Subject: Lift-assist arm for cartons and tubs, 75 kg

We are a small fabrication and machine shop that builds handling equipment for packing and assembly lines. Our customers' people still lift sealed cartons and lidded tubs by hand, and backs are suffering. Please design a hybrid lift-assist manipulator arm: one person guides it by hand, shop air and mains power do the rest.

It must carry 75 kg. Loads have a flat, closed top of 300 x 200 mm or more and may be touched only there. Sizes change during the day, and the weight isn't always in the middle. We need to grip at any height from 250 to 1,450 mm above the floor, out to 2.1 m from the centre of the machine, over 270 degrees around it, and to turn the load through 270 degrees. Moving a balanced load up or down should take no more than 60 N. Parked, the arm should stay put against a 50 N push at the load.

Lines get rearranged, so it stands free, with no floor bolts, on at most 1.2 x 1.2 m. It may weigh 1,000 kg at most. The fork trucks have forks of 140 x 50 mm, set at 530 mm centres. Cable trays hang at 3.5 m. The halls are dry, dusty and heated, with air at 6 bar and 230 V sockets.

Expect 600 lifts a day, 250 days a year, for ten years. If air or mains fails, the load must stay up and stay gripped for five minutes. The grip must be good for twice the load, and nobody should be able to drop a load by a slip of the hand. EN 14238 applies.

We would build about 40 a year. It is a mid-priced machine: cost matters, but not ahead of safety. We have no budget for dies, moulds or casting patterns, and two fitters assemble each machine with ordinary hand tools.

---

## Reach, height and what they load

The arm has two links. The main arm is 1,280 mm and swings 34° each side of level, so the grip travels 2 × 1,280 × sin 34° = 1,430 mm. The forearm is 1,200 mm and stays level. With the arm fully up or down, reach is 40 + 1,280 × cos 34° + 45 + 1,200 = 2,346 mm; at level it is 2,565 mm. The surplus has a use: a straight arm can't be pushed inward by hand, and at 2.1 m the elbow is still folded by 53° or more.

I estimate 26 kg for the main arm, 17 for the elbow, 27 for the forearm and 21 for the tool. That gives three design moments:

- Lift: (75 + 65) × 9.81 × 1.28 plus the arm's own 120 N m, about 1,880 N m.
- Elbow: about 1.3 kN m.
- Slew: about 3.3 kN m at full reach.

## Choosing the layout

| Question | Chosen | Alternative, and why it loses |
|---|---|---|
| Carrying the load | Rigid arm and stem | A rope balancer lets an off-centre load tilt and swing |
| Keeping the forearm level | Parallelogram with tie rod | A plain arm tips the load by 34° each way |
| Lifting | Air cylinder on the arm's tail | A geared motor needs 1,880 N m × 0.35 rad/s = 660 W, and hand-force sensing before it yields |
| Gripping | Four suction cups | One large cup has less base against an off-centre weight |
| Standing | Heavy plate | A light frame fails: with feet at most 0.6 m out, load and arm tip with about 240 kg m, which needs 240 / 0.6 = 400 kg of machine before any margin |

## Balancing 75 kg with one cylinder

The cylinder hangs on trunnions between two head cheeks and pushes down on an eye 240 mm behind the pivot. As the arm tilts, the load's moment and the cylinder's lever fall together. The force asked stays between 7.7 and 8.1 kN, so one pressure balances the rated load within an estimated 46 N. A tilt sensor lets the controller trim the rest.

A 140 mm bore gives 9.2 kN at 0.6 MPa. A standard 125 bore gives 7.4 kN and can't lift the load. The 160 size has a body about 180 mm wide, and the cheeks are 164 apart. So the cylinder is built to order.

A spring-applied rod lock of 10 kN holds the arm, and a blocking valve shuts in the air, when air or power fails.

## Arm sections

- **Main arm:** 90 × 70 × 4 box tube. Bending is about 59 MPa just ahead of the tail plates. With the forearm folded sideways, 1.3 kN m twists the tube: 1.3 × 10⁶ / (2 × 66 × 86 × 4) = 29 MPa. An open section would not do.
- **Tie rod:** 26.9 × 3.2 tube, 160 mm above the arm. At the ends of the lift it pulls with up to 10.4 kN. With the forearm folded back it is pushed with 6.5 kN, against a buckling load of 21 kN.
- **Forearm:** 60 × 60 × 5 box tube. The payload alone bends it at the elbow flange with 736 × (1.135 + 0.072) / 16.8 = 53 MPa when the cups hang outward, 1.5 million times. The weld there decides its life, so the grooves are filled and a 4 mm fillet runs round without a stop.

## Three swivels that turn by hand

Slew, elbow and wrist each have two taper roller bearings, mounted so that their load lines spread, with a lip seal and a lock nut.

| Axis | Moment | Spindle and structure | Brake |
|---|---|---|---|
| Slew | 3.3 kN m | 65 mm, 122 MPa; bearings about 3.3 / 0.15 = 22 kN each | two linings, 166 N m |
| Elbow | 1.3 kN m | 50 mm, 106 MPa; bearings about 1.3 / 0.06 = 22 kN each | one lining, 83 N m |
| Wrist | 104 N m: load 72 mm off the axis, 200 N at the handle | 25 mm, 68 MPa | one lining, 83 N m |

Each brake presses a shoe on a 270 mm disc: 1,760 N × 0.4 × 0.118 m = 83 N m. At the slew that would hold only 32 N at full reach, so its caliper floats and grips both disc faces, for 65 N. A fork round each shoe keeps the drag off the piston rod.

Air applies the brakes. A receiver behind a check valve keeps them on when the supply fails. Stops limit slew and wrist to 320° and the elbow, by two strikers on its disc, to 270°.

Folded by 160°, the elbow would let the tool touch the cabinet when raised, or the pump when lowered, and crush a hand on the handle. At 135° the stem's axis stays at least 899 mm from the column's. The pump reaches out 341 mm, and a 600 × 400 mm top, hung 72 mm beside the stem's axis, 422 mm. That leaves 136 mm, where a hand needs 100. The handle clears the cabinet by 320 mm.

## Holding the load

Each cup seals on 90 mm and holds 540 N at -0.85 bar. Four hold 2,160 N, 2.9 times the payload. The surplus is for a weight off centre: 20 mm off crosswise, the worst cups carry 1.42 times their share, and cups sealing on 76 mm would be good for only 1.5 times the load. Their legs swing and clamp, from a spacing of 170 × 95 to 270 × 195 mm.

A check valve and a 4 l reservoir keep the vacuum. With hoses that is 4.6 l, so a leak of 0.2 l/min costs 0.22 bar in five minutes and leaves 2.2 times the load if it is centred. The vacuum valve stays as it is without current. Release needs both hands and a load cell that reads the load as set down.

## Pieces for 40 a year

Nothing here needs a die or a mould.

| Family | Material | Process, and what it asks |
|---|---|---|
| Base, 1,050 square × 60 | S235 | Flame-cut, drilled; pockets welded below |
| Column 114.3 × 8, arm tubes | S355 | Sawn, welded; plain square or mitred ends |
| Cheeks, flanges, brackets | S235, S355 | Laser-cut flat plate, welded or bolted |
| Post, bosses, wrist housing | S355 | Turned; bearing seats bored after welding |
| Head and elbow blocks | S355 | Sawn and milled |
| Spindles, pins | 42CrMo4 | Turned and ground |
| Brake discs | stainless 304 | Laser-cut, left bare |
| Cross beam, vacuum manifold | 6061-T6 | Milled |
| Cabinet tray, cover, pump bracket | S235, DC01 | Laser-cut, bent |

Each block is dowelled to its two cheeks. The dowels carry the arm's moment, so each hole is reamed through cheek and block together, and the three pieces stay a marked set.

Bought parts are cylinders, bearings, seals, pump, valves, load cell, cups, pendants and controls.

## Hoses and cables

Lines run in clips and ties under the main arm and forearm, with a free loop at each joint. Lines from the column hang slack for the whole slew. The tilt sensor's lead has slack between the cheeks. Stop circuits have cables of their own.

## Assembly and service

1. Bolt the column to the base and set it plumb.
2. Bolt on the slew disc and the post with its bearings, then the head block and one cheek.
3. Bring in the cylinder and the arm, close the second cheek and push in the pins.
4. Add the elbow with its brake. Set the tie rod by its threaded forks until the elbow stands upright.
5. Hang the forearm with its disc, the wrist with its brake, and the tool with its disc.
6. Fit the slew brake, receiver, cabinet, pump and lines, then tune the balance.

Pins come out after two end caps are unscrewed; for the head's two pins the cabinet has to come off first. For lock-out, a cock empties the receiver, and a bleed screw empties the lift cylinder.

## Check against the brief

Three changes called for below are not in the model yet: the battery with its inverter, pointers on the tool, and a filter ahead of the vacuum valve.

| Target | Verdict |
|---|---|
| 75 kg | Met while 5.3 bar reaches the cylinder and the cups keep -0.82 bar: at most 8.1 kN asked, 9.2 kN at 6 bar |
| Grip at 250 to 1,450 mm | Met: 195 to 1,627 mm |
| 2.1 m at every height | Met: 2,346 mm at worst |
| 270° round the machine and of the load | Met: 320° each |
| Tops from 300 × 200 mm | To be tested: the cups cover 264 × 189 mm, which leaves 5 mm a side across the smallest top for aim and for a carton's rounded edge; the load then hangs 72 mm beside the stem's axis. Nobody aims that closely by eye, so the tool needs pointers. A new spread takes a spanner on four M16 nuts; the buyer must say if that is quick enough |
| 60 N up and down | Not shown: 46 N estimated, without friction, which may add only 14 N, or 14 × 1.28 / 0.24 = 75 N at the cylinder; friction and the tilt sensor's trim have to be worked out, then tested |
| 50 N push when parked | To be tested: 65 N at slew, 69 N at elbow, if friction reaches 0.4 |
| Free-standing in 1.2 × 1.2 m | Size met: 1.05 m. Stability to be tested: the base alone gives 560 × 0.5 = 280 kg m against about 255; with column and head I estimate 1.5 times |
| 1,000 kg | 800 to 880 kg estimated; to be weighed |
| Forks 140 × 50 at 530 | Met: openings 168 × 68 at 530 |
| Under 3.5 m | Met: the raised elbow reaches 3,112 mm |
| 6 bar, 230 V | Met: the cylinder asks 5.3 bar, pump and cabinet 2.5 A |
| Dry, dusty, heated halls | Not shown: swivels and cabinet have seals, but the vacuum valve needs a filter ahead of it, and the brakes a test with dusty discs |
| Ten years' lifts | Not shown: the forearm's weld sees 53 MPa, and the column's 3.3 × 10⁶ / 66,400 = 50 MPa, which changes sides as the arm slews. Both need a fatigue sum before release, then a test |
| Load stays up | Rod lock 10 kN against 8.1 kN; to be tested |
| Five minutes' grip | To be tested on real loads, and missed on leaky cartons: without mains, one of full weight that leaks 5 l/min would fall after 4.6 × (0.85 - 0.29) / 5 = 0.5 minutes if centred, and 4.6 × (0.85 - 0.41) / 5 = 0.4 minutes with the weight 20 mm off crosswise. Before release the 230 V pump must get a battery with an inverter that can start it and run it for the five minutes; its size has to be worked out, and it adds cost |
| Twice the load | Met for a centred weight, 2,160 / 736 = 2.94 times, and for one 20 mm off crosswise, 2.94 / (1 + 20 / 47.5) = 2.07 times at -0.85 bar and twice at -0.82 bar, below which the controller lifts less than 75 kg; that is close enough to need a pull test. Missed on the smallest tops with the weight more than 22 mm off crosswise, or 20 mm off both ways at once: 2.94 / (1 + 20 / 47.5 + 20 / 85) = 1.8 times. With the legs swung right out, which takes a top of 364 × 289 mm, that last case gives 2.94 / (1 + 20 / 97.5 + 20 / 135) = 2.2 times. For smaller tops a limit on weight or offset has to be worked out before release |
| No accidental drop; EN 14238 | To be tested and assessed |
| Two fitters, hand tools | Missed: the 519 kg base plate needs a hoist, and the bearings' press fits a press or heater; the shop has to confirm both |
| Mid price | Not costed; due before release |

Trade-offs, with what they leave open:

- On leaky cartons the controller lifts less: 54 kg at -0.6 bar. The cups hold twice 77 kg there, but only centred; 20 mm off crosswise it is 77 / 1.42 = 54 kg, and the controller's limit is set for that. This misses the 75 kg: the cartons' leaks must be measured, and a larger pump fitted if they don't keep -0.82 bar.
- The elbow's stops cost reach near the column: the grip comes no nearer to its axis than 0.9 m with the arm fully up or down, and 1.0 m at level. Whether anything has to be gripped nearer is a question to the buyer.
- A load that reaches more than 458 mm from the stem's axis can still pass the pump with less than the 100 mm that a hand needs. The brief names no largest load, so the buyer has to name it before release; a larger one needs the elbow's stops set closer.
- At full load and reach, 3.3 kN m over the 1.2 m above its gussets leans the column about 5 mrad, 13 mm at the tool.
- The slew caliper's bushes leave about 2 mm of play each way at full reach, and its upper shoe has 0.25 mm in its fork, which is 5 mm there before both linings hold. If that is too much for "stay put", the fits must be closer; the buyer hasn't said.
- A spare cheek must be reamed on its own block.

design.py (build123d, millimetres) builds the pieces and their assembly, and ends with product, the parts list, where each made piece names the folder of its shop programs. Its other words: bodies: what moves as one, the first standing still; joins: how the copies of a body hold; joints: a tree, each at 0 in the pose drawn; stops: copies that meet at the end of a range; loops: pins that close a linkage; cables: drawn only; order: each copy with the way it comes from, and how far; show: about six seconds of the product at work; carries: the load of its use; yearly: how many are made in a year; spec: the ratings, loads, sizes and flows of such a product; drives: what moves each axis; tools: tool points with their payload; tolerances: datums, sizes and fits that matter, by piece. Part 1 of 4:

FILE: design.py
"""Hybrid lift-assist manipulator, 75 kg: column, slewing head, parallelogram arm, swivel forearm and vacuum tool."""

import math
from collections import defaultdict, namedtuple
from contextlib import contextmanager
from functools import cache

from build123d import *


# ---- Axes and pose
SLEW, DROOP, FOLD, SWIVEL = 237, 23.5, 97, 61  # head from +x, arm below level, forearm from the arm, tool from the forearm
PIVOT_X, PIVOT_Z = 40, 2210  # the main arm's pivot on the head
ARM_L, TIE_RISE = 1280, 160
TAIL_EYE = (-240, -20)  # where the cylinder pushes the arm; with the trunnion's place, one pressure balances the rated load within 46 N over the whole lift
ELBOW_X, ELBOW_DROP = 45, 181  # elbow axis and the top of its disc, from the arm's outer pin
FOREARM_L, WRIST_DROP = 1200, 327
LIFT_SWING, SWIVEL_SWING, ELBOW_SWING = 34, 160, 135  # to each side of level and of straight out; the elbow's keeps a hand's room between the load and the pump
SLEW_MIDDLE = 270  # the head swings as far to each side of this heading, away from the pump
PAYLOAD_KG, SUPPLY_MPA, VACUUM_BAR = 75, 0.6, 0.85

# ---- Standard threads and fits
PITCH = {3: 0.5, 4: 0.7, 5: 0.8, 6: 1, 8: 1.25, 10: 1.5, 12: 1.75, 16: 2, 20: 2.5, 9.73: 0.907, 13.16: 1.337, 20.96: 1.814}
CLEAR = {3: 3.4, 4: 4.5, 5: 5.5, 6: 6.6, 8: 9, 10: 11, 12: 13.5, 16: 17.5}
G18, G14, G12 = 9.73, 13.16, 20.96  # ISO 228 pipe threads G1/8, G1/4 and G1/2
EDGE = 0.5  # lead-in on turned corners
PILOT_D, PILOT_PLAY = 40, 0.3  # spigots in cut holes
Fitting = namedtuple("Fitting", "thread flats high bore")
FITTINGS, ELBOW_MOUTH = {6: Fitting(G18, 13, 19, 4.5), 10: Fitting(G14, 17, 24, 7.5)}, (21, 0, 14)  # push-in fittings, by their tube
BLOCKING_H, NUB_L = 48, 12

# ---- Base and column
BASE_W, BASE_T, BASE_TOP, FEET_APART = 1050, 60, 160, 1000
POCKET_W, POCKET_H, POCKET_WALL, POCKET_L, POCKETS_APART = 180, 80, 6, 1030, 530
FOOT_W, FOOT_T, FOOT_BOLTS, FOOT_CHAMFER, FOOT_JACKS = 420, 15, 350, 25, 306
FIXTURE_PCDS = (530, 720)  # two rings of four tapped holes in the base, for a tool stand
COLUMN_D, COLUMN_WALL, COLUMN_TOP = 114.3, 8, 1850
COLUMN_FLANGE_D, COLUMN_FLANGE_T, COLUMN_PCD, COLUMN_SOCKET = 195, 15, 158, 8
GUSSET_T, GUSSET_FOOT, GUSSET_KNEE, GUSSET_TOP, GUSSET_COPE = 12, 138, (70, 425), (26, 480), 40
SADDLE_W, SADDLE_T, SADDLE_IN, SADDLE_OUT, SADDLE_BOLTS, SADDLE_LEVELS = 170, 25, 1, 65, 148, (670, 815)
CLAMP_EAR, COLUMN_CLIP_Z = 40, 1000
COLUMN_EARTH_Z = 920
PUMP_WEB_W, PUMP_WEB_H, PUMP_SHELF, PUMP_SHEET, PUMP_WEB_X, PUMP_SHELF_Z = 310, 210, 190, 5, 15, 865
PUMP_Y, PUMP_AXIS, PUMP_FEET, PUMP_INLET = 165, 85, (200, 120), (-105, -80, 186)
BRACE, BRACES_APART = 140, 270
STARTER, STARTER_X, STARTER_Z, STARTER_LUGS = (70, 120, 95), 128, 742, 136
STARTER_GLANDS = {"mains": (18, -1, 45), "pump": (18, 1, 40), "cabinet": (-18, 1, 40), "cabinet earth": (18, 1, 72), "column earth": (-18, 1, 72), "stop": (-18, 1, 16)}  # x, under or on top, z
STARTER_RECESS, STARTER_KEYS = (44, 84, 8), 20  # the upper of its two keys is the second emergency stop, which no lift carries away
AIR_PLATE, AIR_PLATE_T, AIR_X, AIR_Z, AIR_SCREWS = (120, 90), 8, -15, 1235, [(-45, 34), (45, 34)]

# ---- Swivels: two opposed taper roller bearings, a lip seal and a lock nut in each
Taper = namedtuple("Taper", "bore od width inner outer corner roller count angle lean apex reach")
T32013 = Taper(65, 100, 23, 23, 17.5, 1.5, 8.2, 27, 17, 15.48, -138.13, 154.55)
T32010 = Taper(50, 80, 20, 20, 15.5, 1, 7, 25, 15.64, 14.13, -119.7, 133.13)
T30205 = Taper(25, 52, 16.25, 15, 13, 1, 6.3, 16, 13.86, 11.92, -82.89, 93.2)
Swivel = namedtuple("Swivel", "bearing land seal shoulder between thread pitch nut_d nut_t gap flange_d flange_t length")
SLEW_SET = Swivel(T32013, 75, 10, 91, 104, 60, 2, 80, 14, 2, 115, 20, 180)
ELBOW_SET = Swivel(T32010, 60, 8, 73, 24, 45, 1.5, 65, 11, 3, 130, 16, 87)
WRIST_SET = Swivel(T30205, 35, 7, 45, 65, 20, 1, 32, 9, 26, 100, 12, 119)
SEAL_GAP, SPIGOT_L = 2, 12
SEAT_FIT, HOUSING_FIT = 0.015, 0.025  # spindles are ground to m5; housings are bored to N7, after welding
DISC_D, DISC_T, PEG_R = 270, 8, 76
# Slew and elbow end on wedges of polyurethane, which lie flat against their strikers. A loaded arm at 0.5 m/s squeezes them by less than a quarter.
SLEW_PAD, SLEW_PAD_R, SLEW_WEB, SLEW_LUG, STOP_T = (15, 90), 68.5, 20, 19, 10  # 90 Shore A: 15 J give 9 kN, and a push of 200 N 5.5 MPa
ELBOW_STOP_PAD, ELBOW_PAD_R, ELBOW_PAD_Z = (33, 15), 83.5, 9.5  # 95 Shore A: 13 J give 5.5 kN, and a push of 200 N 6 MPa
STRIKER, STRIKER_R, STRIKER_SCREWS = (37, 17, 15), 85.5, (75, 96)  # on the elbow's disc
POST_D, POST_FLANGE_T, POST_SPIGOT_L = 118, 16, 13
SLEW_PCD = 92
NIPPLE_Z = 34  # on the wrist housing, between its bearings

# ---- Brakes, about the cylinder's axis with z = 0 on the disc
BRAKE_R, BRAKE_STROKE, SHELF_Z, BRAKE_T = 118, 3, 96, 8
SHELF_BACK, SHELF_FRONT, SHELF_W = 40, 55, 100
COMPACT_W, COMPACT_L, COMPACT_BOLTS, COMPACT_ROD, COMPACT_NOSE, COMPACT_PORT = 75.5, 74, 56.5, 16, 8, 8.2  # ISO 21287, 63 bore
LINING, LINING_T, SHOE_T, LINING_GRIP = (30, 64), 4, 25, 0.4
GUIDE_Z, GUIDE_T, GUIDE_W, GUIDE_REACH, GUIDE_NECK, GUIDE_PLAY = 5, 12, 88, 12, 24, 0.25  # a fork round the shoe keeps its drag off the piston rod
WRIST_STOP_W, STOP_H = 36, 24  # the back plate's foot is the swivel's stop
ELBOW_GUIDE_Z, BLADE_TOP, BLADE_TAB = 20, 44, 18  # the elbow's strikers run under its guide, up to a blade that is slotted through guide and back plate
KNUCKLE_Z, KNUCKLE_W, KNUCKLE_L, EARS_APART = 52, 14, 48, 16
HOOK_T, HOOK_L, HOOK_GAP = 12, 55, 1  # the slew's caliper rises by this gap, and so grips both faces of its disc
SLIDE_D, SLIDE_BORE, SLIDE_BUSH, SLIDE_TRAVEL = 20, 10.5, 20, 8  # the caliper slides on two bushed sleeves just above the disc, with 7 left for wear
SLIDE_AT, SLIDES_APART, SLIDE_BLOCK, SLIDE_EAR = (-6, 96), 34, (40, 70), 12
CARRIER_PLATE_T, CARRIER_LEG, CARRIER_FRONT, CARRIER_BAND = 10, 86, 70, (-128, -66)  # the plate that holds the sleeves' block, in the head's coordinates
CARRIER_BOLTS, CARRIER_SET, CARRIER_WINDOW = [(x, z) for x in (-118, 50) for z in (-112, -84)], 4, 28  # slots let the lower lining's gap be set with a feeler

# ---- Head, with z = 0 at the main pivot
CHEEK_GAP, CHEEK_T = 164, 12
CHEEK_OUTLINE = [(86, -160), (86, 290), (60, 515), (-80, 515), (-80, 350), (-228, 330), (-228, 250), (-160, 120), (-160, -100), (-125, -160)]
TONGUE_W, TONGUE_END = 70, -262  # the left cheek reaches down behind the cabinet to carry the slew's stop
HEAD_BLOCK_L, HEAD_BLOCK_T, HEAD_BOLTS = 124, 40, (-18, 18)
HEAD_DOWELS, HEAD_DOWEL_D, HEAD_DOWEL_IN = (-46, 46), 16, 25
TRUNNION = (-193, 290)  # its pins are 25 across, as on an ISO 15552 cylinder of 125 bore
DAMPER_TOP, DAMPER_SPARE, DAMPER_Y, DAMPER_CRANK, DAMPER_PIN_D = (66, 262), 24, -63.5, 65, 16
TOP_BARS = [(-55, 497), (42, 497)]
BAR_D, BUFFER_D, BUFFER_L, STOP_ALONG = 25, 40, 110, (160, 182)  # upper and lower lift stop
STRIKE_L = 44
SIDE_SCREWS = [(x, z) for x in (-135, 15) for z in (-45, 215)]
RECEIVER_D, RECEIVER_L, RECEIVER_AT = 120, 365, (-60, -168, 90)
CYLINDER_W, CYLINDER_BORE, CYLINDER_ENDS, CYLINDER_CAP, CYLINDER_ROD, PISTON_T, PISTON_REACH = 160, 140, (-42, 265), 20, 36, 22, 409
LOCK_W, LOCK_L = 120, 70  # the rod lock under the cylinder's front cap
SENSOR_X, SENSOR_D, SENSOR_L = -42, 17, 36  # the pressure sensor on the rear cap reads the air that the blocking valve shuts in
EYE_L = 32  # the piston stays 8 short of each end of its stroke
HOSE_WAY, HOSE_WAY_D = (-20, 330), 36  # through tray and cheeks

# ---- Arm, pins and tie rod
ARM_W, ARM_H, ARM_WALL, ARM_BACK, ARM_NOSE = 70, 90, 4, 50, 40
BOSS_HOLE, BOSS_RECESS, BOSS_GAP, BOSS_SHOULDER = 70, 9, 6, 45
TAIL_T, TAIL_R, TAIL_FRONT, TAIL_NECK, TAIL_KNEE = 10, 28, 85, 135, 197
TILT_X, TILT_SENSOR, TILT_SCREWS = -85, (44, 24, 12), 30  # it tells the controller the arm's angle
DAMPER_BOSS_D, DAMPER_BOSS_L = 20, 102  # the damper's bolt clamps through it
PIN_NIP, BUSH_FIT = 0.4, 0.05  # pins are short, so that their caps clamp cheeks, shields, cones and spacer together
PIN_PLAY = 0.03  # pins are ground to f7: they push through cheeks and standing cones by hand, and run in the bushes
PIN_D, BUSH_PLAY, CAP_T, CAP_LARGE, CAP_SMALL, CAP_SCREWS = 25, 0.06, 5, 70, 52, 13
FORK_W, FORK_EAR, FORK_R, FORK_L, FORK_THROAT, BUSH_WALL = 57, 12, 26, 62, 32, 1.5
TIE_D, TIE_WALL, TIE_START, STUD_START, STUD_COLLAR = 26.9, 3.2, 89, 36, 8
SLEEVE_D, SIDE_PLAY, EYE_W = 34, 0.5, 19
CAP_SHEET = 3
ARM_CLIPS, FOREARM_CLIPS, CLIP_D = (330, 580, 830, 1080), (160, 450, 740, 1030), 32
ARM_TIES, FOREARM_TIES, COLUMN_TIES = (455, 705, 955), (305, 595, 885), (1110, 1250)
BUNDLE_D, COLUMN_BUNDLE_D, STRAP, STRAP_HEAD = 27, 29, (4.8, 1.3), (8, 7.9, 5.6)

# ---- Elbow, with its origin on the arm's outer pin
ELBOW_GAP, ELBOW_BLOCK_L = 108, 110
ELBOW_SCREWS = [(x, z) for x in (-41, 41) for z in (14, 71)]  # on the block, from the middle of its underside
ELBOW_DOWELS = [(-41, 43), (41, 43)]
ELBOW_PAD, ELBOW_PAD_SCREWS = (98, 46), [(y, z) for y in (-40, 40) for z in (47, 75)]
ELBOW_LID_D, ELBOW_LID_PCD, ELBOW_LID_T = 104, 94, 2
ELBOW_BOLTS = (64, 88)

# ---- Forearm and wrist
FOREARM_W, FOREARM_WALL, FOREARM_BACK, MITRE, FOREARM_FLANGE_T = 60, 5, 50, 50, 20  # every lift bends the tube at its flange
WRIST_D, WRIST_TOP_D, WRIST_TOP_T, WRIST_FOOT_D, WRIST_FOOT_T, WRIST_SPIGOT = 70, 110, 20, 98, 10, (57, 3)
WRIST_FLANGE_T, WRIST_BOLTS, WRIST_THREAD = 10, (44, 82), 12  # the housing's top flange is thick enough for blind threads that end above the gussets' seams
WRIST_GUSSET_T, WRIST_BACK_W = 6, 80
WRIST_WEB_H = 84  # a web between the gussets takes the brake's 161 N m into the barrel, with 17 MPa in its seams

# ---- Tool, with z = 0 on top of its disc
STEM_D, STEM_WALL, STEM_L, STEM_FLANGE_T, STEM_PCD, STEM_FOOT_D, STEM_FOOT_PCD = 60.3, 4, 466, 10, 82, 96, 80
STEM_CLIP_Z = -175
HANDLE_X, HANDLE_Z, LOOP_W, LOOP_H, LOOP_D, LOOP_WALL, LOOP_R = 160, -210, 310, 340, 20, 2, 40  # the loop is the handhold, 40 clear of the pendants
HANDLE_ARMS, HANDLE_ARM_D, HANDLE_PAD = 190, 25, (36, 64, 6)
YOKE_X, YOKE_W, YOKE_T = 108, 100, 8
RAIL_W, RAIL_T, RAILS_APART, RAIL_SCREWS, RAIL_HOLES = 16, 8, 84, 150, (112, 128, 144)
PENDANT, PENDANT_FRONT, PENDANT_Y, BUTTON_PITCH, BEZEL_H = (54, 190, 68), 24, 78, 52, 4
PENDANT_GLANDS = [(-11, -28), (11, -28), (0, -8)]  # on the underside
CELL_W, CELL_H, CELL_LID_T, CELL_LID_SCREWS, CELL_LEAD = 92, 48, 4, [(-38, -12), (38, -12), (-38, 12), (0, 12), (38, 12)], (56, 28, 14)
MANIFOLD_W, MANIFOLD_D, MANIFOLD_H, GALLERY_Z, OUTLETS_APART, MANIFOLD_PITCH, MANIFOLD_SCREW_Z = 72, 26, 40, 12, 28, 54, 31
INLET_X, GAUGE_X, GAUGE_D, GAUGE_Z = -12, 14, 40, 36
HANGER_TOP, HANGER_SCREWS, TOOL_PLATE_T = (84, 92), (60, 74), 8  # the screws' heads stand 3 clear of the hangers' fillets
BEAM_L, BEAM_W, BEAM_DROP, BEAM_BOLTS, CARRIER_SCREWS = 150, 30, 50, 24, (50, 67)
HUB_X, HUB_Y, HUB_D, HUB_H, CARRIER_T, CARRIER_R = 85, 47.5, 44, 42, 6, 27
LEG_D, LEG_WALL, LEG_R, LEG_OUT, LEG_DOWN, LEG_ROOT = 20, 2, 40, 72, 102, 14
HOLDER_L, CUP_D, CUP_H, CUP_SEAL_D = 26, 94, 42, 90  # the cup is stiff up to its lip, so the vacuum acts on all that the lip closes in

# ---- Cabinet: x to the rear, y up, z outward from the middle of its back
CABINET_W, CABINET_H, CABINET_DEEP, CABINET_AT = 380, 650, 225, (-82, 104, 95)
COVER_T, TRAY_T, TRAY_LIP, COVER_PLAY = 1.5, 4, 30, 0.25
COVER_LIPS = (90, 20)  # over the tray's roof, on which the cover hangs while its screws are out, and under its floor
SEAL_FRONT, SEAL_LIP, SEAL_NIP = 6, 6, 1.2  # edge seals close roof and floor against the cover
COVER_SCREWS, COVER_SCREW_Z = (-280, -140, 0, 140, 280), 18
GLANDS_BELOW = [(x, z, 25 if (x, z) == (15, 95) else 20) for z in (95, 140) for x in (-30, 15, 60)]  # place and thread
GLANDS_ABOVE = [(108, 112, 20), (155, 45, 20)]
HORN_AT, HORN_D, HORN_L = (-80, 150), 22, 45  # through the floor
BOARD, BOARD_T, BOARD_AT, STANDOFF_H = (160, 100), 1.6, (-90, 20), 10
BOARD_SCREWS = [(x, y) for x in (-75, 20, 75) for y in (-45, 45)]
BOARD_TERMINALS = {"J1": (-62, 42), "J7": (-40, 42), "J4": (-6, 42), "J2": (48, 42), "J6": (-58, -42), "J5": (-16, -42), "J3": (47.5, -42)}
CONTROLS = {
    "Power supply": ((-100, 170), (99, 82, 30)),
    "Battery buffer": ((-131, 276), (70, 76, 120)),
    "Circuit breaker": ((-110, -230), (36, 82, 68)),
    "Valve manifold": ((-82, -80), (134, 60, 32)),
    "Pilot regulator": ((110, 20), (50, 50, 60)),
    "Main regulator": ((130, 90), (66, 66, 70)),
    "Check valve": ((130, -90), (30, 50, 30)),
    "Vacuum valve": ((45, -90), (50, 40, 45)),
    "Vacuum reservoir": ((60, 215), (165, 165, 205)),
    "Safety relay": ((148, -235), (22.5, 100, 112)),
    "Alarm module": ((40, -190), (50, 40, 35)),
}
VALVES = {"elbow": -48, "slew": -24, "wrist": 0, "lock": 24, "lift": 48}  # along the manifold
LUG, LUG_T, EARTH_LUG_T = 14, 3, 1.6
EARTH_AT, COVER_EARTH, STUD_FOOT = (-160, -290), (150, -230), 0.8


# ---- Sizes that follow
def on_head(x, z, droop=DROOP):
    """Where a point of the main arm lies on the head."""
    at = Vector(x, z).rotate(Axis.Z, -droop)
    return PIVOT_X + at.X, at.Y


SLEW_DISC_Z = COLUMN_TOP + DISC_T
POST_TOP = SLEW_DISC_Z - POST_SPIGOT_L + SLEW_SET.length
HEAD_BLOCK_Z = POST_TOP + SLEW_SET.gap + SLEW_SET.flange_t - PIVOT_Z
HEAD_BOLT_Z = HEAD_BLOCK_Z + HEAD_BLOCK_T / 2
CHEEK_OUT = CHEEK_GAP / 2 + CHEEK_T
ELBOW_BLOCK_Z = ELBOW_SET.flange_t + ELBOW_SET.gap
BACK_R = BRAKE_R - SHELF_BACK - BRAKE_T
STOP_ANGLE = 180 - SWIVEL_SWING
STRIKER_TURNS = (ELBOW_SWING - SWIVEL_SWING, SWIVEL_SWING - ELBOW_SWING)  # one striker for each end of the elbow's swing
STRIKER_POINTS = [(-r * math.cos(math.radians(a)), -r * math.sin(math.radians(a))) for a in STRIKER_TURNS for r in STRIKER_SCREWS]
SLEW_PAD_Z = PIVOT_Z + HEAD_BLOCK_Z - 2 * SEAL_GAP - SLEW_PAD[1] / 2
CYLINDER_TOP, LOCK_Z = CYLINDER_ENDS[1] + CYLINDER_CAP, CYLINDER_ENDS[0] - CYLINDER_CAP - LOCK_L / 2
SHOE_Z = BRAKE_STROKE + LINING_T
FOREARM_Z = -DISC_T - FOREARM_FLANGE_T - FOREARM_W / 2
WRIST_FOOT_Z = WRIST_SET.flange_t + WRIST_SET.gap
WRIST_TOP_Z = WRIST_FOOT_Z + WRIST_SET.length - WRIST_SPIGOT[1]
DROP_L = WRIST_DROP + FOREARM_Z - MITRE - WRIST_TOP_Z - WRIST_FLANGE_T
STEM_FOOT_Z = -DISC_T - 2 * STEM_FLANGE_T - STEM_L
TRAY_W, TRAY_DEEP = CABINET_W - 2 * COVER_T, CABINET_DEEP - COVER_T - SEAL_FRONT
TAIL_PIN, DAMPER_FOOT = on_head(*TAIL_EYE), on_head(DAMPER_CRANK, 0)
STOP_BARS = [on_head(-x, s * (TAIL_R + BUFFER_D / 2), s * LIFT_SWING) for x, s in zip(STOP_ALONG, (1, -1))]

LOW, HIGH = (Align.CENTER, Align.CENTER, Align.MIN), (Align.CENTER, Align.CENTER, Align.MAX)
UP, DOWN = (0, 0, 1), (0, 0, -1)


# ---------------------------------------------------------------- Shared features

Bore = namedtuple("Bore", "at along d depth blind pitch reamed sink")


def drilled(points, along, d, depth, blind=False, reamed=False, sink=0):
    return [Bore(tuple(at), along, d, depth, blind, 0, reamed, sink) for at in points]


def tapped(points, along, d, depth, blind=False):
    return [Bore(tuple(at), along, d, depth, blind, PITCH[d], False, 0) for at in points]


def cut(bores):
    """Sinks holes in the part being built. A blind hole ends in the drill's point, and a blind thread has some plain core under it."""
    for b in bores:
        core, deep = round(b.d - b.pitch - 0.3 * b.reamed, 1), b.depth + 3 * b.pitch
        mouth = Plane(b.at, z_dir=b.along)
        with Locations(mouth):
            Cylinder(b.d / 2, b.depth, align=LOW, mode=Mode.SUBTRACT)
            if b.sink:
                Cone(b.sink / 2, b.d / 2, (b.sink - b.d) / 2, align=LOW, mode=Mode.SUBTRACT)
            if b.blind and core < b.d - 0.1:
                Cylinder(core / 2, deep, align=LOW, mode=Mode.SUBTRACT)
        if b.blind:
            with Locations(mouth.offset(deep)):
                Cone(core / 2, 0, 0.3 * core, align=LOW, mode=Mode.SUBTRACT)


def ring(pcd, count, start=45):
    return [(pcd / 2 * math.cos(a), pcd / 2 * math.sin(a)) for a in (math.radians(start + 360 * k / count) for k in range(count))]


def corners(w, h):
    return [(x, y) for x in (-w / 2, w / 2) for y in (-h / 2, h / 2)]


def level(points, z):
    return [(x, y, z) for x, y in points]


def contour(steps, inside=False):
    """The (r, z) line of a turned piece from its steps (diameter, length), with a lead-in on each proud corner."""
    line, z, way = [], 0, 1 if inside else -1
    for k, (d, length) in enumerate(steps):
        before, after = ((steps[i][0] - d) * way > 2 * EDGE if 0 <= i < len(steps) else True for i in (k - 1, k + 1))
        line += [(d / 2 + way * EDGE, z), (d / 2, z + EDGE)] if before else [(d / 2, z)]
        z += length
        line += [(d / 2, z - EDGE), (d / 2 + way * EDGE, z)] if after else [(d / 2, z)]
    return line


def turned(outside, inside=(), bores=()):
    """A piece about z, from z = 0 upward."""
    length = sum(step[1] for step in outside)
    with BuildPart() as piece:
        with BuildSketch(Plane.XZ):
            Polygon(*contour(outside), *(contour(inside, True)[::-1] if inside else [(0, length), (0, 0)]), align=None)
        revolve(axis=Axis.Z)
        cut(bores)
    return piece.part


def plate(outline, thickness, radius=0, holes=(), bores=()):
    """A flat piece: a polygon with round corners, cut holes (points, diameter) and drilled ones."""
    with BuildPart() as piece:
        with BuildSketch() as flat:
            if isinstance(outline, list):
                Polygon(*outline, align=None)
            elif isinstance(outline, tuple):
                Rectangle(*outline)
            else:
                Circle(outline / 2)
            if radius:
                fillet(flat.vertices(), radius)
            for points, d in holes:
                with Locations(*points):
                    Circle(d / 2, mode=Mode.SUBTRACT)
        extrude(amount=thickness, dir=UP)
        cut(bores)
    return piece.part


def mirrored(half):
    """A whole outline from its right half, given from the bottom up."""
    return half + [(-x, y) for x, y in half[::-1]]


def pipe(d, wall, length, bores=()):
    with BuildPart() as piece:
        with BuildSketch():
            Circle(d / 2)
            if wall:
                Circle(d / 2 - wall, mode=Mode.SUBTRACT)
        extrude(amount=length)
        cut(bores)
    return piece.part


def box_tube(w, h, wall, start, end, mitres=(0, 0), cross=(), bores=()):
    """Hollow section along x, w wide and h high. A mitre lengthens the top; cross holes (x, diameter) run along y."""
    with BuildPart() as piece:
        with BuildSketch(Plane.YZ.offset(start - h)):
            RectangleRounded(w, h, 2 * wall)
            RectangleRounded(w - 2 * wall, h - 2 * wall, wall, mode=Mode.SUBTRACT)
        extrude(amount=end - start + 2 * h)
        for x, way, mitre in ((start, 1, mitres[0]), (end, -1, mitres[1])):
            split(bisect_by=Plane((x, 0, 0), z_dir=(way, 0, math.tan(math.radians(mitre)))))
        for x, d in cross:
            with Locations(Plane((x, 0, 0), z_dir=(0, 1, 0))):
                Cylinder(d / 2, w, mode=Mode.SUBTRACT)
        cut(bores)
    return piece.part


def folded(w, h, t, flanges, holes=(), bores=()):
    """A sheet w x h outside, with flanges {direction in degrees: height} folded up on a radius of one thickness."""
    x0, x1, y0, y1 = (way * (size / 2 - 2 * t * (side in flanges)) for way, size, side in ((-1, w, 180), (1, w, 0), (-1, h, 270), (1, h, 90)))
    with BuildPart() as piece:
        with BuildSketch():
            Polygon((x0, y0), (x1, y0), (x1, y1), (x0, y1), align=None)
            for points, d in holes:
                with Locations(*points):
                    Circle(d / 2, mode=Mode.SUBTRACT)
        extrude(amount=t)
        for side, height in flanges.items():
            root, run = {0: ((x1, y1), y1 - y0), 90: ((x0, y1), x1 - x0), 180: ((x0, y0), y1 - y0), 270: ((x1, y0), x1 - x0)}[side]
            out = Vector(1, 0).rotate(Axis.Z, side)
            with BuildSketch(Plane(root, x_dir=out, z_dir=out.cross(Vector(UP)))):
                with Locations((0, 2 * t)):
                    Circle(2 * t)
                    Circle(t, mode=Mode.SUBTRACT)
                Rectangle(2 * t, 2 * t, align=Align.MIN, mode=Mode.INTERSECT)
                with Locations((t, 2 * t)):
                    Rectangle(t, height - 2 * t, align=Align.MIN)
            extrude(amount=run)
        cut(bores)
    return piece.part


def pad_thickness(r, striker):
    """What is left at the end of the swing between a blade's face and its striker's, r along the blade."""
    angle = math.radians(STOP_ANGLE)
    return r * math.tan(angle) - striker / 2 / math.cos(angle) - STOP_T / 2


def stop_pad(size, r, striker):
    """A strip sawn to a wedge: x is its thickness, and z points away from the swivel's axis."""
    half = size[0] / 2
    with BuildPart() as pad:
        with BuildSketch(Plane.XZ):
            Polygon((0, -half), (pad_thickness(r - half, striker), -half), (pad_thickness(r + half, striker), half), (0, half), align=None)
        extrude(amount=size[1] / 2, both=True)
    return pad.part


def spindle_steps(s):
    """From the spigot through flange, seal land and bearing seat to the nut's relief and thread."""
    seat = 2 * s.bearing.width + s.between - 1
    return [(PILOT_D - 0.05, SPIGOT_L), (s.flange_d, s.flange_t), (s.land, s.gap + s.seal + SEAL_GAP), (s.bearing.bore + SEAT_FIT, seat), (s.thread - 1.5 * s.pitch, 3), (s.thread, s.nut_t - 1)]


def spindle(s, bores):
    """The shoulder behind the first cone has the largest radius that the cone allows."""
    steps = spindle_steps(s)
    blank, shoulder = turned(steps, bores=bores), sum(length for _, length in steps[:3])
    with BuildPart() as piece:
        add(blank)
        fillet(piece.edges().filter_by(GeomType.CIRCLE).filter_by_position(Axis.Z, shoulder - 0.1, shoulder + 0.1).sort_by(SortBy.RADIUS)[0], s.bearing.corner)
    return piece.part


def housing_steps(s):
    """The bore from the seal's end."""
    first = s.seal + SEAL_GAP + s.bearing.width
    seat = s.bearing.od - HOUSING_FIT
    return [(seat, first), (s.shoulder, s.between), (seat, s.length - first - s.between)]


# ---------------------------------------------------------------- Base and column

BASE_BORES = [*tapped(level(corners(FEET_APART, FEET_APART), BASE_T), DOWN, 20, BASE_T), *tapped(level(corners(FOOT_BOLTS, FOOT_BOLTS), BASE_T), DOWN, 16, 34, True),
              *(b for pcd in FIXTURE_PCDS for b in tapped(level(ring(pcd, 4, 0), BASE_T), DOWN, 10, 20, True))]
FOOT_BORES = tapped(level(corners(FOOT_JACKS, FOOT_JACKS), FOOT_T), DOWN, 10, FOOT_T)  # for jacking screws, while the column is shimmed plumb
COLUMN_FLANGE_HOLES = [([(0, 0)], COLUMN_D + PILOT_PLAY), (ring(COLUMN_PCD, 4), CLEAR[16])]
COLUMN_L = COLUMN_TOP - COLUMN_SOCKET - BASE_TOP - FOOT_T
COLUMN_BORES = tapped([(COLUMN_D / 2, 0, z - BASE_TOP - FOOT_T) for z in (COLUMN_CLIP_Z, COLUMN_EARTH_Z)], (-1, 0, 0), 4, COLUMN_WALL + 1)
SADDLE_BACK, SADDLE_FACE = ([(x, y, SADDLE_T / 2) for x in (-SADDLE_BOLTS / 2, SADDLE_BOLTS / 2)] for y in (SADDLE_OUT, SADDLE_IN))
CLAMP_CAP_BORES = drilled(SADDLE_FACE, (0, 1, 0), CLEAR[10], CLAMP_EAR - SADDLE_IN)
SADDLE_BORES = drilled(SADDLE_BACK, (0, -1, 0), 8.5, SADDLE_OUT - SADDLE_IN) + tapped(SADDLE_BACK, (0, -1, 0), 10, 24, True) + tapped(SADDLE_FACE, (0, 1, 0), 10, 28, True)
AIR_PLATE_BORES = tapped(level(AIR_SCREWS, AIR_PLATE_T), DOWN, 6, AIR_PLATE_T)
PUMP_WEB_Z = PUMP_SHELF_Z - PUMP_WEB_H / 2
PUMP_WEB_HOLES = [(PUMP_WEB_X - x, z + SADDLE_T / 2 - PUMP_WEB_Z) for x in (-SADDLE_BOLTS / 2, SADDLE_BOLTS / 2) for z in SADDLE_LEVELS]
PUMP_BRACKET_BORES = (drilled([(x, PUMP_WEB_H / 2, PUMP_Y - SADDLE_OUT + y) for x, y in corners(*PUMP_FEET)], (0, -1, 0), CLEAR[8], PUMP_SHEET)
                      + tapped([(PUMP_WEB_X - STARTER_X, STARTER_Z - PUMP_WEB_Z + y, 0) for y in (-STARTER_LUGS / 2, STARTER_LUGS / 2)], UP, 5, PUMP_SHEET))
PUMP_BRACKET_FOLD = (PUMP_WEB_W, PUMP_WEB_H, PUMP_SHEET, {90: PUMP_SHELF})


@cache
def make_base_plate():
    return plate((BASE_W, BASE_W), BASE_T, 8, bores=BASE_BORES)


@cache
def make_fork_pocket():
    return box_tube(POCKET_W, POCKET_H, POCKET_WALL, -POCKET_L / 2, POCKET_L / 2)


@cache
def make_foot_plate():
    edge, short = FOOT_W / 2, FOOT_W / 2 - FOOT_CHAMFER
    outline = mirrored([(short, -edge), (edge, -short), (edge, short), (short, edge)])
    return plate(outline, FOOT_T, 0, [(corners(FOOT_BOLTS, FOOT_BOLTS), CLEAR[16]), ([(0, 0)], 40)], FOOT_BORES)  # the middle hole vents the column


@cache
def make_column_tube():
    return pipe(COLUMN_D, COLUMN_WALL, COLUMN_L, COLUMN_BORES)


@cache
def make_column_gusset():
    return plate([(GUSSET_COPE, 0), (GUSSET_FOOT, 0), GUSSET_KNEE, GUSSET_TOP, (0, GUSSET_TOP[1]), (0, GUSSET_COPE)], GUSSET_T)


@cache
def make_column_flange():
    return plate(COLUMN_FLANGE_D, COLUMN_FLANGE_T, 0, COLUMN_FLANGE_HOLES)


@cache
def make_air_unit_plate():
    return plate(AIR_PLATE, AIR_PLATE_T, 6, bores=AIR_PLATE_BORES)


def clamp_half(ear, bores):
    with BuildPart() as saddle:
        with BuildSketch():
            if ear < SADDLE_OUT:
                Circle(SADDLE_OUT)
                split(bisect_by=Plane((0, SADDLE_IN, 0), z_dir=(0, 1, 0)))
            with Locations((0, (SADDLE_IN + ear) / 2)):
                RectangleRounded(SADDLE_W, ear - SADDLE_IN, 4)
            Circle(COLUMN_D / 2, mode=Mode.SUBTRACT)
        extrude(amount=SADDLE_T)
        cut(bores)
    return saddle.part


@cache
def make_clamp_saddle():
    return clamp_half(SADDLE_OUT, SADDLE_BORES)


@cache
def make_clamp_cap():
    return clamp_half(CLAMP_EAR, CLAMP_CAP_BORES)


@cache
def make_pump_bracket():
    return folded(*PUMP_BRACKET_FOLD, [(PUMP_WEB_HOLES, CLEAR[10])], PUMP_BRACKET_BORES)


@cache
def make_pump_brace():
    return plate([(12, 0), (BRACE, 0), (BRACE, 12), (12, BRACE), (0, BRACE), (0, 12)], PUMP_SHEET)


# ---------------------------------------------------------------- Slew and head

POST_OUTSIDE = [(POST_D, SLEW_SET.length - POST_SPIGOT_L - POST_FLANGE_T), (COLUMN_D, POST_FLANGE_T + POST_SPIGOT_L)]
SLEW_SPINDLE_BORES = tapped(level(ring(SLEW_PCD, 6, 0), SPIGOT_L), UP, 12, SLEW_SET.flange_t)
HEAD_BLOCK_BORES = [*drilled(level(ring(SLEW_PCD, 6, 0), HEAD_BLOCK_T), DOWN, CLEAR[12], HEAD_BLOCK_T),
                    *(b for s in (1, -1) for b in tapped([(x, s * CHEEK_GAP / 2, HEAD_BLOCK_T / 2) for x in HEAD_BOLTS], (0, -s, 0), 12, 23, True))]
HEAD_BLOCK_DOWELS = [b for s in (1, -1) for b in drilled([(x, s * CHEEK_GAP / 2, HEAD_BLOCK_T / 2) for x in HEAD_DOWELS], (0, -s, 0), HEAD_DOWEL_D, HEAD_DOWEL_IN + 1, True, True)]
HEAD_CHEEK_DOWELS = drilled(level([(x, HEAD_BOLT_Z) for x in HEAD_DOWELS], CHEEK_T), DOWN, HEAD_DOWEL_D, CHEEK_T, reamed=True)  # reamed together with the block's
HEAD_COUNTERBORE = (20, 13)
LEFT_CHEEK_BORES = (drilled(level([(PIVOT_X, 0), (PIVOT_X, TIE_RISE)], CHEEK_T), DOWN, PIN_D, CHEEK_T, reamed=True, sink=PIN_D + 2 * EDGE)
                    + drilled(level([TRUNNION], CHEEK_T), DOWN, PIN_D + 2 * BUSH_WALL, CHEEK_T, reamed=True)
                    + tapped(level(SIDE_SCREWS, CHEEK_T), DOWN, 8, CHEEK_T))
HEAD_CHEEK_BORES = LEFT_CHEEK_BORES + tapped(level(CARRIER_BOLTS, CHEEK_T), DOWN, 10, CHEEK_T)
BAR_OUTSIDE = [(BAR_D, CHEEK_GAP)]
BAR_BORES = tapped([(0, 0, 0)], UP, 12, 22, True) + tapped([(0, 0, CHEEK_GAP)], DOWN, 12, 22, True)
DAMPER_SEAT = CHEEK_GAP + 2 * DAMPER_Y
DAMPER_BAR_OUTSIDE = [(BAR_D, CHEEK_GAP - DAMPER_SEAT), (DAMPER_PIN_D - 0.05, DAMPER_SEAT)]
DAMPER_BAR_BORES = tapped([(0, 0, 0)], UP, 8, 16, True) + tapped([(0, 0, CHEEK_GAP)], DOWN, 8, 16, True)
BUFFER_OUTSIDE, BUFFER_INSIDE = [(BUFFER_D, BUFFER_L)], [(BAR_D - 0.7, BUFFER_L)]
CABINET_GAP = CABINET_AT[1] - CHEEK_OUT
CABINET_SPACER_OUTSIDE, CABINET_SPACER_INSIDE = [(22, CABINET_GAP)], [(CLEAR[8], CABINET_GAP)]


@cache
def make_slew_disc():
    return plate(DISC_D, DISC_T, 0, COLUMN_FLANGE_HOLES)


@cache
def make_slew_post():
    return turned(POST_OUTSIDE, housing_steps(SLEW_SET))


@cache
def make_post_flange():
    return plate(COLUMN_FLANGE_D, POST_FLANGE_T, 0, COLUMN_FLANGE_HOLES)


@cache
def make_slew_stop_lug():  # lug and web have fillets of 4, which stay clear of the pads
    return plate((SLEW_LUG, SLEW_PAD[1]), STOP_T)


@cache
def make_slew_stop_web():
    return plate((SLEW_WEB, SLEW_PAD[1]), STOP_T)


@cache
def make_slew_stop_pad():
    return stop_pad(SLEW_PAD, SLEW_PAD_R, STOP_T)


@cache
def make_slew_spindle():
    return spindle(SLEW_SET, SLEW_SPINDLE_BORES)


@cache
def make_head_block():
    with BuildPart() as block:
        Box(HEAD_BLOCK_L, CHEEK_GAP, HEAD_BLOCK_T, align=LOW)
        Cylinder(PILOT_D / 2, HEAD_BLOCK_T, align=LOW, mode=Mode.SUBTRACT)
        with Locations(*level(ring(SLEW_PCD, 6, 0), HEAD_BLOCK_T)):
            Cylinder(HEAD_COUNTERBORE[0] / 2, HEAD_COUNTERBORE[1], align=HIGH, mode=Mode.SUBTRACT)
        cut(HEAD_BLOCK_BORES + HEAD_BLOCK_DOWELS)
    return block.part


def cheek_plate(outline, bores):
    bolts = [(x, HEAD_BOLT_Z) for x in HEAD_BOLTS] + STOP_BARS + TOP_BARS
    damper = [(DAMPER_TOP[0], DAMPER_TOP[1] + k * DAMPER_SPARE) for k in (-1, 0, 1)]
    return plate(outline, CHEEK_T, 15, [(bolts, CLEAR[12]), (damper, CLEAR[8]), ([HOSE_WAY], HOSE_WAY_D)], bores + HEAD_CHEEK_DOWELS)


@cache
def make_head_cheek():
    return cheek_plate(CHEEK_OUTLINE, HEAD_CHEEK_BORES)


@cache
def make_left_head_cheek():
    x, root = TONGUE_W / 2, CHEEK_OUTLINE[0][1]
    return cheek_plate(CHEEK_OUTLINE + [(-x, root), (-x, TONGUE_END), (x, TONGUE_END), (x, root)], LEFT_CHEEK_BORES)


@cache
def make_cheek_bar():
    return turned(BAR_OUTSIDE, bores=BAR_BORES)


@cache
def make_damper_bar():
    return turned(DAMPER_BAR_OUTSIDE, bores=DAMPER_BAR_BORES)


@cache
def make_cabinet_spacer():
    return turned(CABINET_SPACER_OUTSIDE, CABINET_SPACER_INSIDE)


# ---------------------------------------------------------------- Cabinet

TRAY_FOLD = (TRAY_W, CABINET_H, TRAY_T, {0: TRAY_LIP, 180: TRAY_LIP, 90: TRAY_DEEP, 270: TRAY_DEEP})
*TRAY_HOLES, TRAY_WAY = [(CABINET_AT[0] - x, z - CABINET_AT[2]) for x, z in SIDE_SCREWS + [HOSE_WAY]]
CONTROL_SCREWS = [(x + s * (size[0] + LUG) / 2, y) for (x, y), size in CONTROLS.values() for s in (-1, 1)]
STANDOFFS = [(BOARD_AT[0] + x, BOARD_AT[1] + y) for x, y in BOARD_SCREWS]
TRAY_BORES = [*tapped(level(CONTROL_SCREWS + [EARTH_AT], 0), UP, 4, TRAY_T), *tapped(level(STANDOFFS, 0), UP, 3, TRAY_T),
              *(b for s in (1, -1) for b in tapped([(s * TRAY_W / 2, y, COVER_SCREW_Z) for y in COVER_SCREWS], (-s, 0, 0), 4, TRAY_T)),
              *(b for s, row in ((-1, GLANDS_BELOW), (1, GLANDS_ABOVE)) for x, z, d in row for b in drilled([(x, s * CABINET_H / 2, z)], (0, -s, 0), d + 0.5, TRAY_T)),
              *drilled([(HORN_AT[0], -CABINET_H / 2, HORN_AT[1])], (0, 1, 0), HORN_D + 0.5, TRAY_T)]
COVER_FOLD = (CABINET_W, CABINET_H + 2 * (COVER_T + COVER_PLAY), COVER_T, {0: CABINET_DEEP, 180: CABINET_DEEP, 90: COVER_LIPS[0], 270: COVER_LIPS[1]})
COVER_BORES = [b for s in (1, -1) for b in drilled([(s * CABINET_W / 2, y, CABINET_DEEP - COVER_SCREW_Z) for y in COVER_SCREWS], (-s, 0, 0), CLEAR[4], COVER_T)]


@cache
def make_cabinet_tray():
    return folded(*TRAY_FOLD, [(TRAY_HOLES, CLEAR[8]), ([TRAY_WAY], HOSE_WAY_D)], TRAY_BORES)


@cache
def make_cabinet_cover():
    return folded(*COVER_FOLD, bores=COVER_BORES)


@cache
def make_control_board():
    return plate(BOARD, BOARD_T, 0, [(BOARD_SCREWS, 3.2)])


# ---------------------------------------------------------------- Main arm and tie rod

BOSS_SEAT = BOSS_RECESS + T30205.width
HEAD_BOSS_L, ELBOW_BOSS_L = CHEEK_GAP - 2 * BOSS_GAP, ELBOW_GAP - 2 * BOSS_GAP
BOSS_D = BOSS_HOLE - PILOT_PLAY
ARM_CROSS = [(0, BOSS_HOLE), (DAMPER_CRANK, DAMPER_BOSS_D + 0.5), (ARM_L, BOSS_HOLE)]
ARM_BORES = tapped([(x, -CLIP_D / 2, -ARM_H / 2) for x in ARM_CLIPS], UP, 4, ARM_WALL)
TILT_POINTS = [(TILT_X + x, 0) for x in (-TILT_SCREWS / 2, TILT_SCREWS / 2)]
TAIL_EYE_BORES = drilled([(*TAIL_EYE, TAIL_T)], DOWN, PIN_D, TAIL_T, reamed=True, sink=PIN_D + 2 * EDGE)
TAIL_BORES = tapped(level(TILT_POINTS, TAIL_T), DOWN, 4, TAIL_T)
SHIELD_L = BOSS_RECESS + BOSS_GAP
SHIELD_OUTSIDE, SHIELD_INSIDE = [(WRIST_SET.land, SHIELD_L)], [(PIN_D + 0.2, SHIELD_L)]
DAMPER_BOSS_OUTSIDE, DAMPER_BOSS_INSIDE = [(DAMPER_BOSS_D, DAMPER_BOSS_L)], [(12.5, DAMPER_BOSS_L)]
SHORT_SLEEVE_L, LONG_SLEEVE_L = ((gap - FORK_W) / 2 - SIDE_PLAY for gap in (ELBOW_GAP, CHEEK_GAP))
HEAD_PIN_L, ELBOW_PIN_L, TAIL_PIN_L = CHEEK_GAP + 2 * CHEEK_T - PIN_NIP, ELBOW_GAP + 2 * CHEEK_T - PIN_NIP, ARM_W + 2 * TAIL_T - PIN_NIP
CAP_POINTS = [(0, -CAP_SCREWS / 2), (0, CAP_SCREWS / 2)]
CAP_BORES = drilled(level(CAP_POINTS, CAP_T), DOWN, CLEAR[5], CAP_T, sink=11.4)
DAMPER_EYE_W, DAMPER_COLLAR = 14, 5
DAMPER_SLEEVE_OUTSIDE = [(24, DAMPER_COLLAR), (DAMPER_PIN_D - 0.05, DAMPER_EYE_W + 2 * SIDE_PLAY)]
DAMPER_SLEEVE_INSIDE = [(12.2, DAMPER_COLLAR + DAMPER_EYE_W + 2 * SIDE_PLAY)]
STUD_THREAD = TIE_START - STUD_COLLAR - STUD_START
STUD_OUTSIDE = [(20, STUD_THREAD - 5), (16.4, 5), (TIE_D, STUD_COLLAR), (TIE_D - 2 * TIE_WALL - 0.2, 25)]
FORK_BORES = tapped([(FORK_L, 0, FORK_W / 2)], (-1, 0, 0), 20, FORK_L - FORK_THROAT)


def boss_steps(length):
    seat = (T30205.od - HOUSING_FIT, BOSS_SEAT)
    return [(BOSS_D, length)], [seat, (BOSS_SHOULDER, length - 2 * BOSS_SEAT), seat]


def spacer_steps(boss):
    """Its ends bear on the two cones; its middle keeps it central in the boss until the pin is in."""
    length, end = boss - 2 * (BOSS_RECESS + T30205.inner), (PIN_D + 7, 8)
    return [end, (BOSS_SHOULDER - 1, length - 2 * end[1]), end], (), drilled([(0, 0, length)], DOWN, PIN_D + 1, length)


def sleeve_steps(length):
    return [(SLEEVE_D, length)], [(PIN_D + 0.2, length)]


def pin_bores(length):
    return tapped(level(CAP_POINTS, 0), UP, 5, 13, True) + tapped(level(CAP_POINTS, length), DOWN, 5, 13, True)


@cache
def make_arm_tube():
    return box_tube(ARM_W, ARM_H, ARM_WALL, -ARM_BACK, ARM_L + ARM_NOSE, cross=ARM_CROSS, bores=ARM_BORES)


@cache
def make_arm_end_plate():
    return plate((ARM_W - ARM_WALL, ARM_H - ARM_WALL), CAP_SHEET, 1.5 * ARM_WALL)


@cache
def make_head_boss():
    return turned(*boss_steps(HEAD_BOSS_L))


@cache
def make_elbow_boss():
    return turned(*boss_steps(ELBOW_BOSS_L))


@cache
def make_tail_plate():
    edge = [(-TAIL_KNEE, TAIL_R), (-TAIL_NECK, TAIL_R), (-ARM_BACK, ARM_H / 2), (DAMPER_CRANK, ARM_H / 2), (TAIL_FRONT, TAIL_R)]
    with BuildPart() as tail:
        with BuildSketch():
            with BuildLine():
                eye = CenterArc(TAIL_EYE, TAIL_R, 113, 184)
                Polyline(eye @ 0, *edge, *((x, -z) for x, z in edge[::-1]), eye @ 1)
            make_face()
            for x, d in ((0, BOSS_HOLE), (DAMPER_CRANK, DAMPER_BOSS_D + PILOT_PLAY)):
                with Locations((x, 0)):
                    Circle(d / 2, mode=Mode.SUBTRACT)
        extrude(amount=TAIL_T, dir=UP)
        cut(TAIL_BORES + TAIL_EYE_BORES)
    return tail.part


@cache
def make_strike_plate():  # it spreads the stop's force over the buffer
    return plate((STRIKE_L, ARM_W), TAIL_T)


@cache
def make_damper_boss():
    return turned(DAMPER_BOSS_OUTSIDE, DAMPER_BOSS_INSIDE)


@cache
def make_bearing_shield():  # the boss's lip seal runs on it, and keeps it in place until the pin is in
    return turned(SHIELD_OUTSIDE, SHIELD_INSIDE)


@cache
def make_head_spacer():  # faced to length on the bench for 0.02 to 0.05 of end play, so that the caps' screws don't load the rollers
    return turned(*spacer_steps(HEAD_BOSS_L))


@cache
def make_elbow_spacer():  # faced to length likewise
    return turned(*spacer_steps(ELBOW_BOSS_L))


@cache
def make_short_sleeve():
    return turned(*sleeve_steps(SHORT_SLEEVE_L))


@cache
def make_long_sleeve():
    return turned(*sleeve_steps(LONG_SLEEVE_L))


@cache
def make_damper_sleeve():
    return turned(DAMPER_SLEEVE_OUTSIDE, DAMPER_SLEEVE_INSIDE)


@cache
def make_head_pin():
    return turned([(PIN_D - PIN_PLAY, HEAD_PIN_L)], bores=pin_bores(HEAD_PIN_L))


@cache
def make_elbow_pin():
    return turned([(PIN_D - PIN_PLAY, ELBOW_PIN_L)], bores=pin_bores(ELBOW_PIN_L))


@cache
def make_tail_pin():
    return turned([(PIN_D - PIN_PLAY, TAIL_PIN_L)], bores=pin_bores(TAIL_PIN_L))


@cache
def make_large_pin_cap():
    return plate(CAP_LARGE, CAP_T, bores=CAP_BORES)


@cache
def make_small_pin_cap():
    return plate(CAP_SMALL, CAP_T, bores=CAP_BORES)


@cache
def make_tie_tube():
    return pipe(TIE_D, TIE_WALL, ARM_L - 2 * TIE_START)


@cache
def make_tie_stud():
    return turned(STUD_OUTSIDE)

@cache
def make_tie_fork():
    with BuildPart() as fork:
        with BuildSketch():
            Circle(FORK_R)
            Rectangle(FORK_L, 2 * FORK_R, align=(Align.MIN, Align.CENTER))
            Circle(PIN_D / 2 + BUSH_WALL, mode=Mode.SUBTRACT)
        extrude(amount=FORK_W)
        with Locations((FORK_THROAT, 0, FORK_W / 2)):
            Box(2 * FORK_L, 2 * FORK_R, FORK_W - 2 * FORK_EAR, align=(Align.MAX, Align.CENTER, Align.CENTER), mode=Mode.SUBTRACT)
        cut(FORK_BORES)
    return fork.part


# ---------------------------------------------------------------- Elbow, forearm and wrist

def on_elbow_block(points):
    return [(ELBOW_X + x, ELBOW_BLOCK_Z - ELBOW_DROP + z) for x, z in points]


ELBOW_CHEEK_BORES = drilled(level([(0, 0), (0, TIE_RISE)], CHEEK_T), DOWN, PIN_D, CHEEK_T, reamed=True, sink=PIN_D + 2 * EDGE)
ELBOW_CHEEK_DOWELS = drilled(level(on_elbow_block(ELBOW_DOWELS), CHEEK_T), DOWN, 10, CHEEK_T, reamed=True)  # reamed together with the block's
ELBOW_BLOCK_DOWELS = [b for s in (1, -1) for b in drilled([(x, s * ELBOW_GAP / 2, z) for x, z in ELBOW_DOWELS], (0, -s, 0), 10, 20, True, True)]
ELBOW_BLOCK_BORES = [*(b for s in (1, -1) for b in tapped([(x, s * ELBOW_GAP / 2, z) for x, z in ELBOW_SCREWS], (0, -s, 0), 10, 21, True)),
                     *tapped([(ELBOW_BLOCK_L / 2, y, z - ELBOW_BLOCK_Z) for y, z in ELBOW_PAD_SCREWS], (-1, 0, 0), 8, 15, True),
                     *tapped(level(ring(ELBOW_LID_PCD, 4, 0), ELBOW_SET.length), DOWN, 4, 8, True)]
ELBOW_SPINDLE_BORES = tapped(level(corners(*ELBOW_BOLTS), SPIGOT_L), UP, 10, ELBOW_SET.flange_t)
WRIST_SPINDLE_BORES = tapped(level(ring(STEM_PCD, 4), SPIGOT_L), UP, 8, WRIST_SET.flange_t)
WRIST_OUTSIDE = [(WRIST_FOOT_D, WRIST_FOOT_T), (WRIST_D, WRIST_TOP_Z - WRIST_FOOT_Z - WRIST_FOOT_T - WRIST_TOP_T), (WRIST_TOP_D, WRIST_TOP_T), WRIST_SPIGOT]
WRIST_BORES = tapped(level(corners(*WRIST_BOLTS), WRIST_TOP_Z - WRIST_FOOT_Z), DOWN, 8, WRIST_THREAD, True) + tapped([(WRIST_D / 2, 0, NIPPLE_Z)], (-1, 0, 0), 6, (WRIST_D - WRIST_SET.shoulder) / 2 + 1)
FOREARM_BORES = tapped([(x, -CLIP_D / 2, -FOREARM_W / 2) for x in FOREARM_CLIPS], UP, 4, FOREARM_WALL)
STRIKER_BORES = tapped([(r - STRIKER_R, -STRIKER[1] / 2, STRIKER[2] / 2) for r in STRIKER_SCREWS], (0, 1, 0), 8, STRIKER[1])
MITRE_L, MITRE_CUT = MITRE * math.sqrt(2), 22.5


@cache
def make_elbow_cheek():
    foot = on_elbow_block([(-ELBOW_BLOCK_L / 2, 0), (ELBOW_BLOCK_L / 2, 0), (ELBOW_BLOCK_L / 2, ELBOW_SET.length), (-ELBOW_BLOCK_L / 2, ELBOW_SET.length)])
    top, heel = Vector(CAP_SMALL / 2, 0), Vector(CAP_LARGE / 2 + 5, 0)
    nose, nape = Vector(0, TIE_RISE) + top.rotate(Axis.Z, 17), Vector(0, TIE_RISE) + top.rotate(Axis.Z, 175)
    with BuildPart() as cheek:
        with BuildSketch():
            with BuildLine():
                Polyline(heel.rotate(Axis.Z, 205), *foot[-1:], *foot[:3], nose)
                CenterArc((0, TIE_RISE), top.X, 17, 158)
                Line(nape, heel.rotate(Axis.Z, 175))
                CenterArc((0, 0), heel.X, 175, 30)
            make_face()
            with Locations(*on_elbow_block(ELBOW_SCREWS)):
                Circle(CLEAR[10] / 2, mode=Mode.SUBTRACT)
        extrude(amount=CHEEK_T, dir=UP)
        cut(ELBOW_CHEEK_BORES + ELBOW_CHEEK_DOWELS)
    return cheek.part


@cache
def make_elbow_block():
    with BuildPart() as block:
        Box(ELBOW_BLOCK_L, ELBOW_GAP, ELBOW_SET.length, align=LOW)
        with BuildSketch(Plane.XZ):
            Polygon(*contour(housing_steps(ELBOW_SET), True)[:2], *((d / 2, z) for d, z in elbow_shoulders()), *contour(housing_steps(ELBOW_SET), True)[-2:], (0, ELBOW_SET.length), (0, 0), align=None)
        revolve(axis=Axis.Z, mode=Mode.SUBTRACT)
        cut(ELBOW_BLOCK_BORES + ELBOW_BLOCK_DOWELS)
    return block.part


def elbow_shoulders():
    (seat, first), (neck, between), _ = housing_steps(ELBOW_SET)
    return [(seat, first), (neck, first), (neck, first + between), (seat, first + between)]


@cache
def make_elbow_lid():
    return plate(ELBOW_LID_D, ELBOW_LID_T, 0, [(ring(ELBOW_LID_PCD, 4, 0), CLEAR[4])])


@cache
def make_elbow_spindle():
    return spindle(ELBOW_SET, ELBOW_SPINDLE_BORES)


@cache
def make_elbow_disc():
    return plate(DISC_D, DISC_T, 0, [([(0, 0)], PILOT_D + PILOT_PLAY), (corners(*ELBOW_BOLTS), CLEAR[10]), (STRIKER_POINTS, CLEAR[8])])


@cache
def make_elbow_striker():
    return plate(STRIKER[:2], STRIKER[2], bores=STRIKER_BORES)


@cache
def make_forearm_flange():
    return plate(ELBOW_SET.flange_d, FOREARM_FLANGE_T, 0, [([(0, 0)], PILOT_D + PILOT_PLAY), (corners(*ELBOW_BOLTS), CLEAR[10])])


@cache
def make_forearm_tube():
    return box_tube(FOREARM_W, FOREARM_W, FOREARM_WALL, -FOREARM_BACK, FOREARM_L - MITRE, (0, MITRE_CUT), bores=FOREARM_BORES)


@cache
def make_forearm_end_plate():
    return plate((FOREARM_W - FOREARM_WALL,) * 2, CAP_SHEET, 1.5 * FOREARM_WALL)


@cache
def make_forearm_mitre():
    return box_tube(FOREARM_W, FOREARM_W, FOREARM_WALL, 0, MITRE_L, (MITRE_CUT, MITRE_CUT))


@cache
def make_forearm_drop():
    return box_tube(FOREARM_W, FOREARM_W, FOREARM_WALL, 0, DROP_L, (MITRE_CUT, 0))


@cache
def make_wrist_flange():
    return plate(WRIST_TOP_D, WRIST_FLANGE_T, 0, [([(0, 0)], WRIST_SPIGOT[0] + PILOT_PLAY), (corners(*WRIST_BOLTS), CLEAR[8])])


@cache
def make_wrist_housing():
    return turned(WRIST_OUTSIDE, housing_steps(WRIST_SET), WRIST_BORES)


@cache
def make_wrist_spindle():
    return spindle(WRIST_SET, WRIST_SPINDLE_BORES)


@cache
def make_wrist_disc():
    return plate(DISC_D, DISC_T, 0, [([(0, 0)], PILOT_D + PILOT_PLAY), (ring(STEM_PCD, 4), CLEAR[8]), ([(PEG_R, 0)], CLEAR[10])])


# ---------------------------------------------------------------- Brakes

COMPACT_HOLES = corners(COMPACT_BOLTS, COMPACT_BOLTS)
HOOK_Z = -DISC_T - HOOK_GAP - LINING_T - HOOK_T
SHELF_HOLES = [([(0, 0)], COMPACT_ROD + 8), (COMPACT_HOLES, CLEAR[8])]
SLIDE_Z = GUIDE_Z + GUIDE_T
SLIDE_L = SHELF_Z - BRAKE_T - SLIDE_Z
SLIDE_BLOCK_L = SLIDE_L - SLIDE_TRAVEL
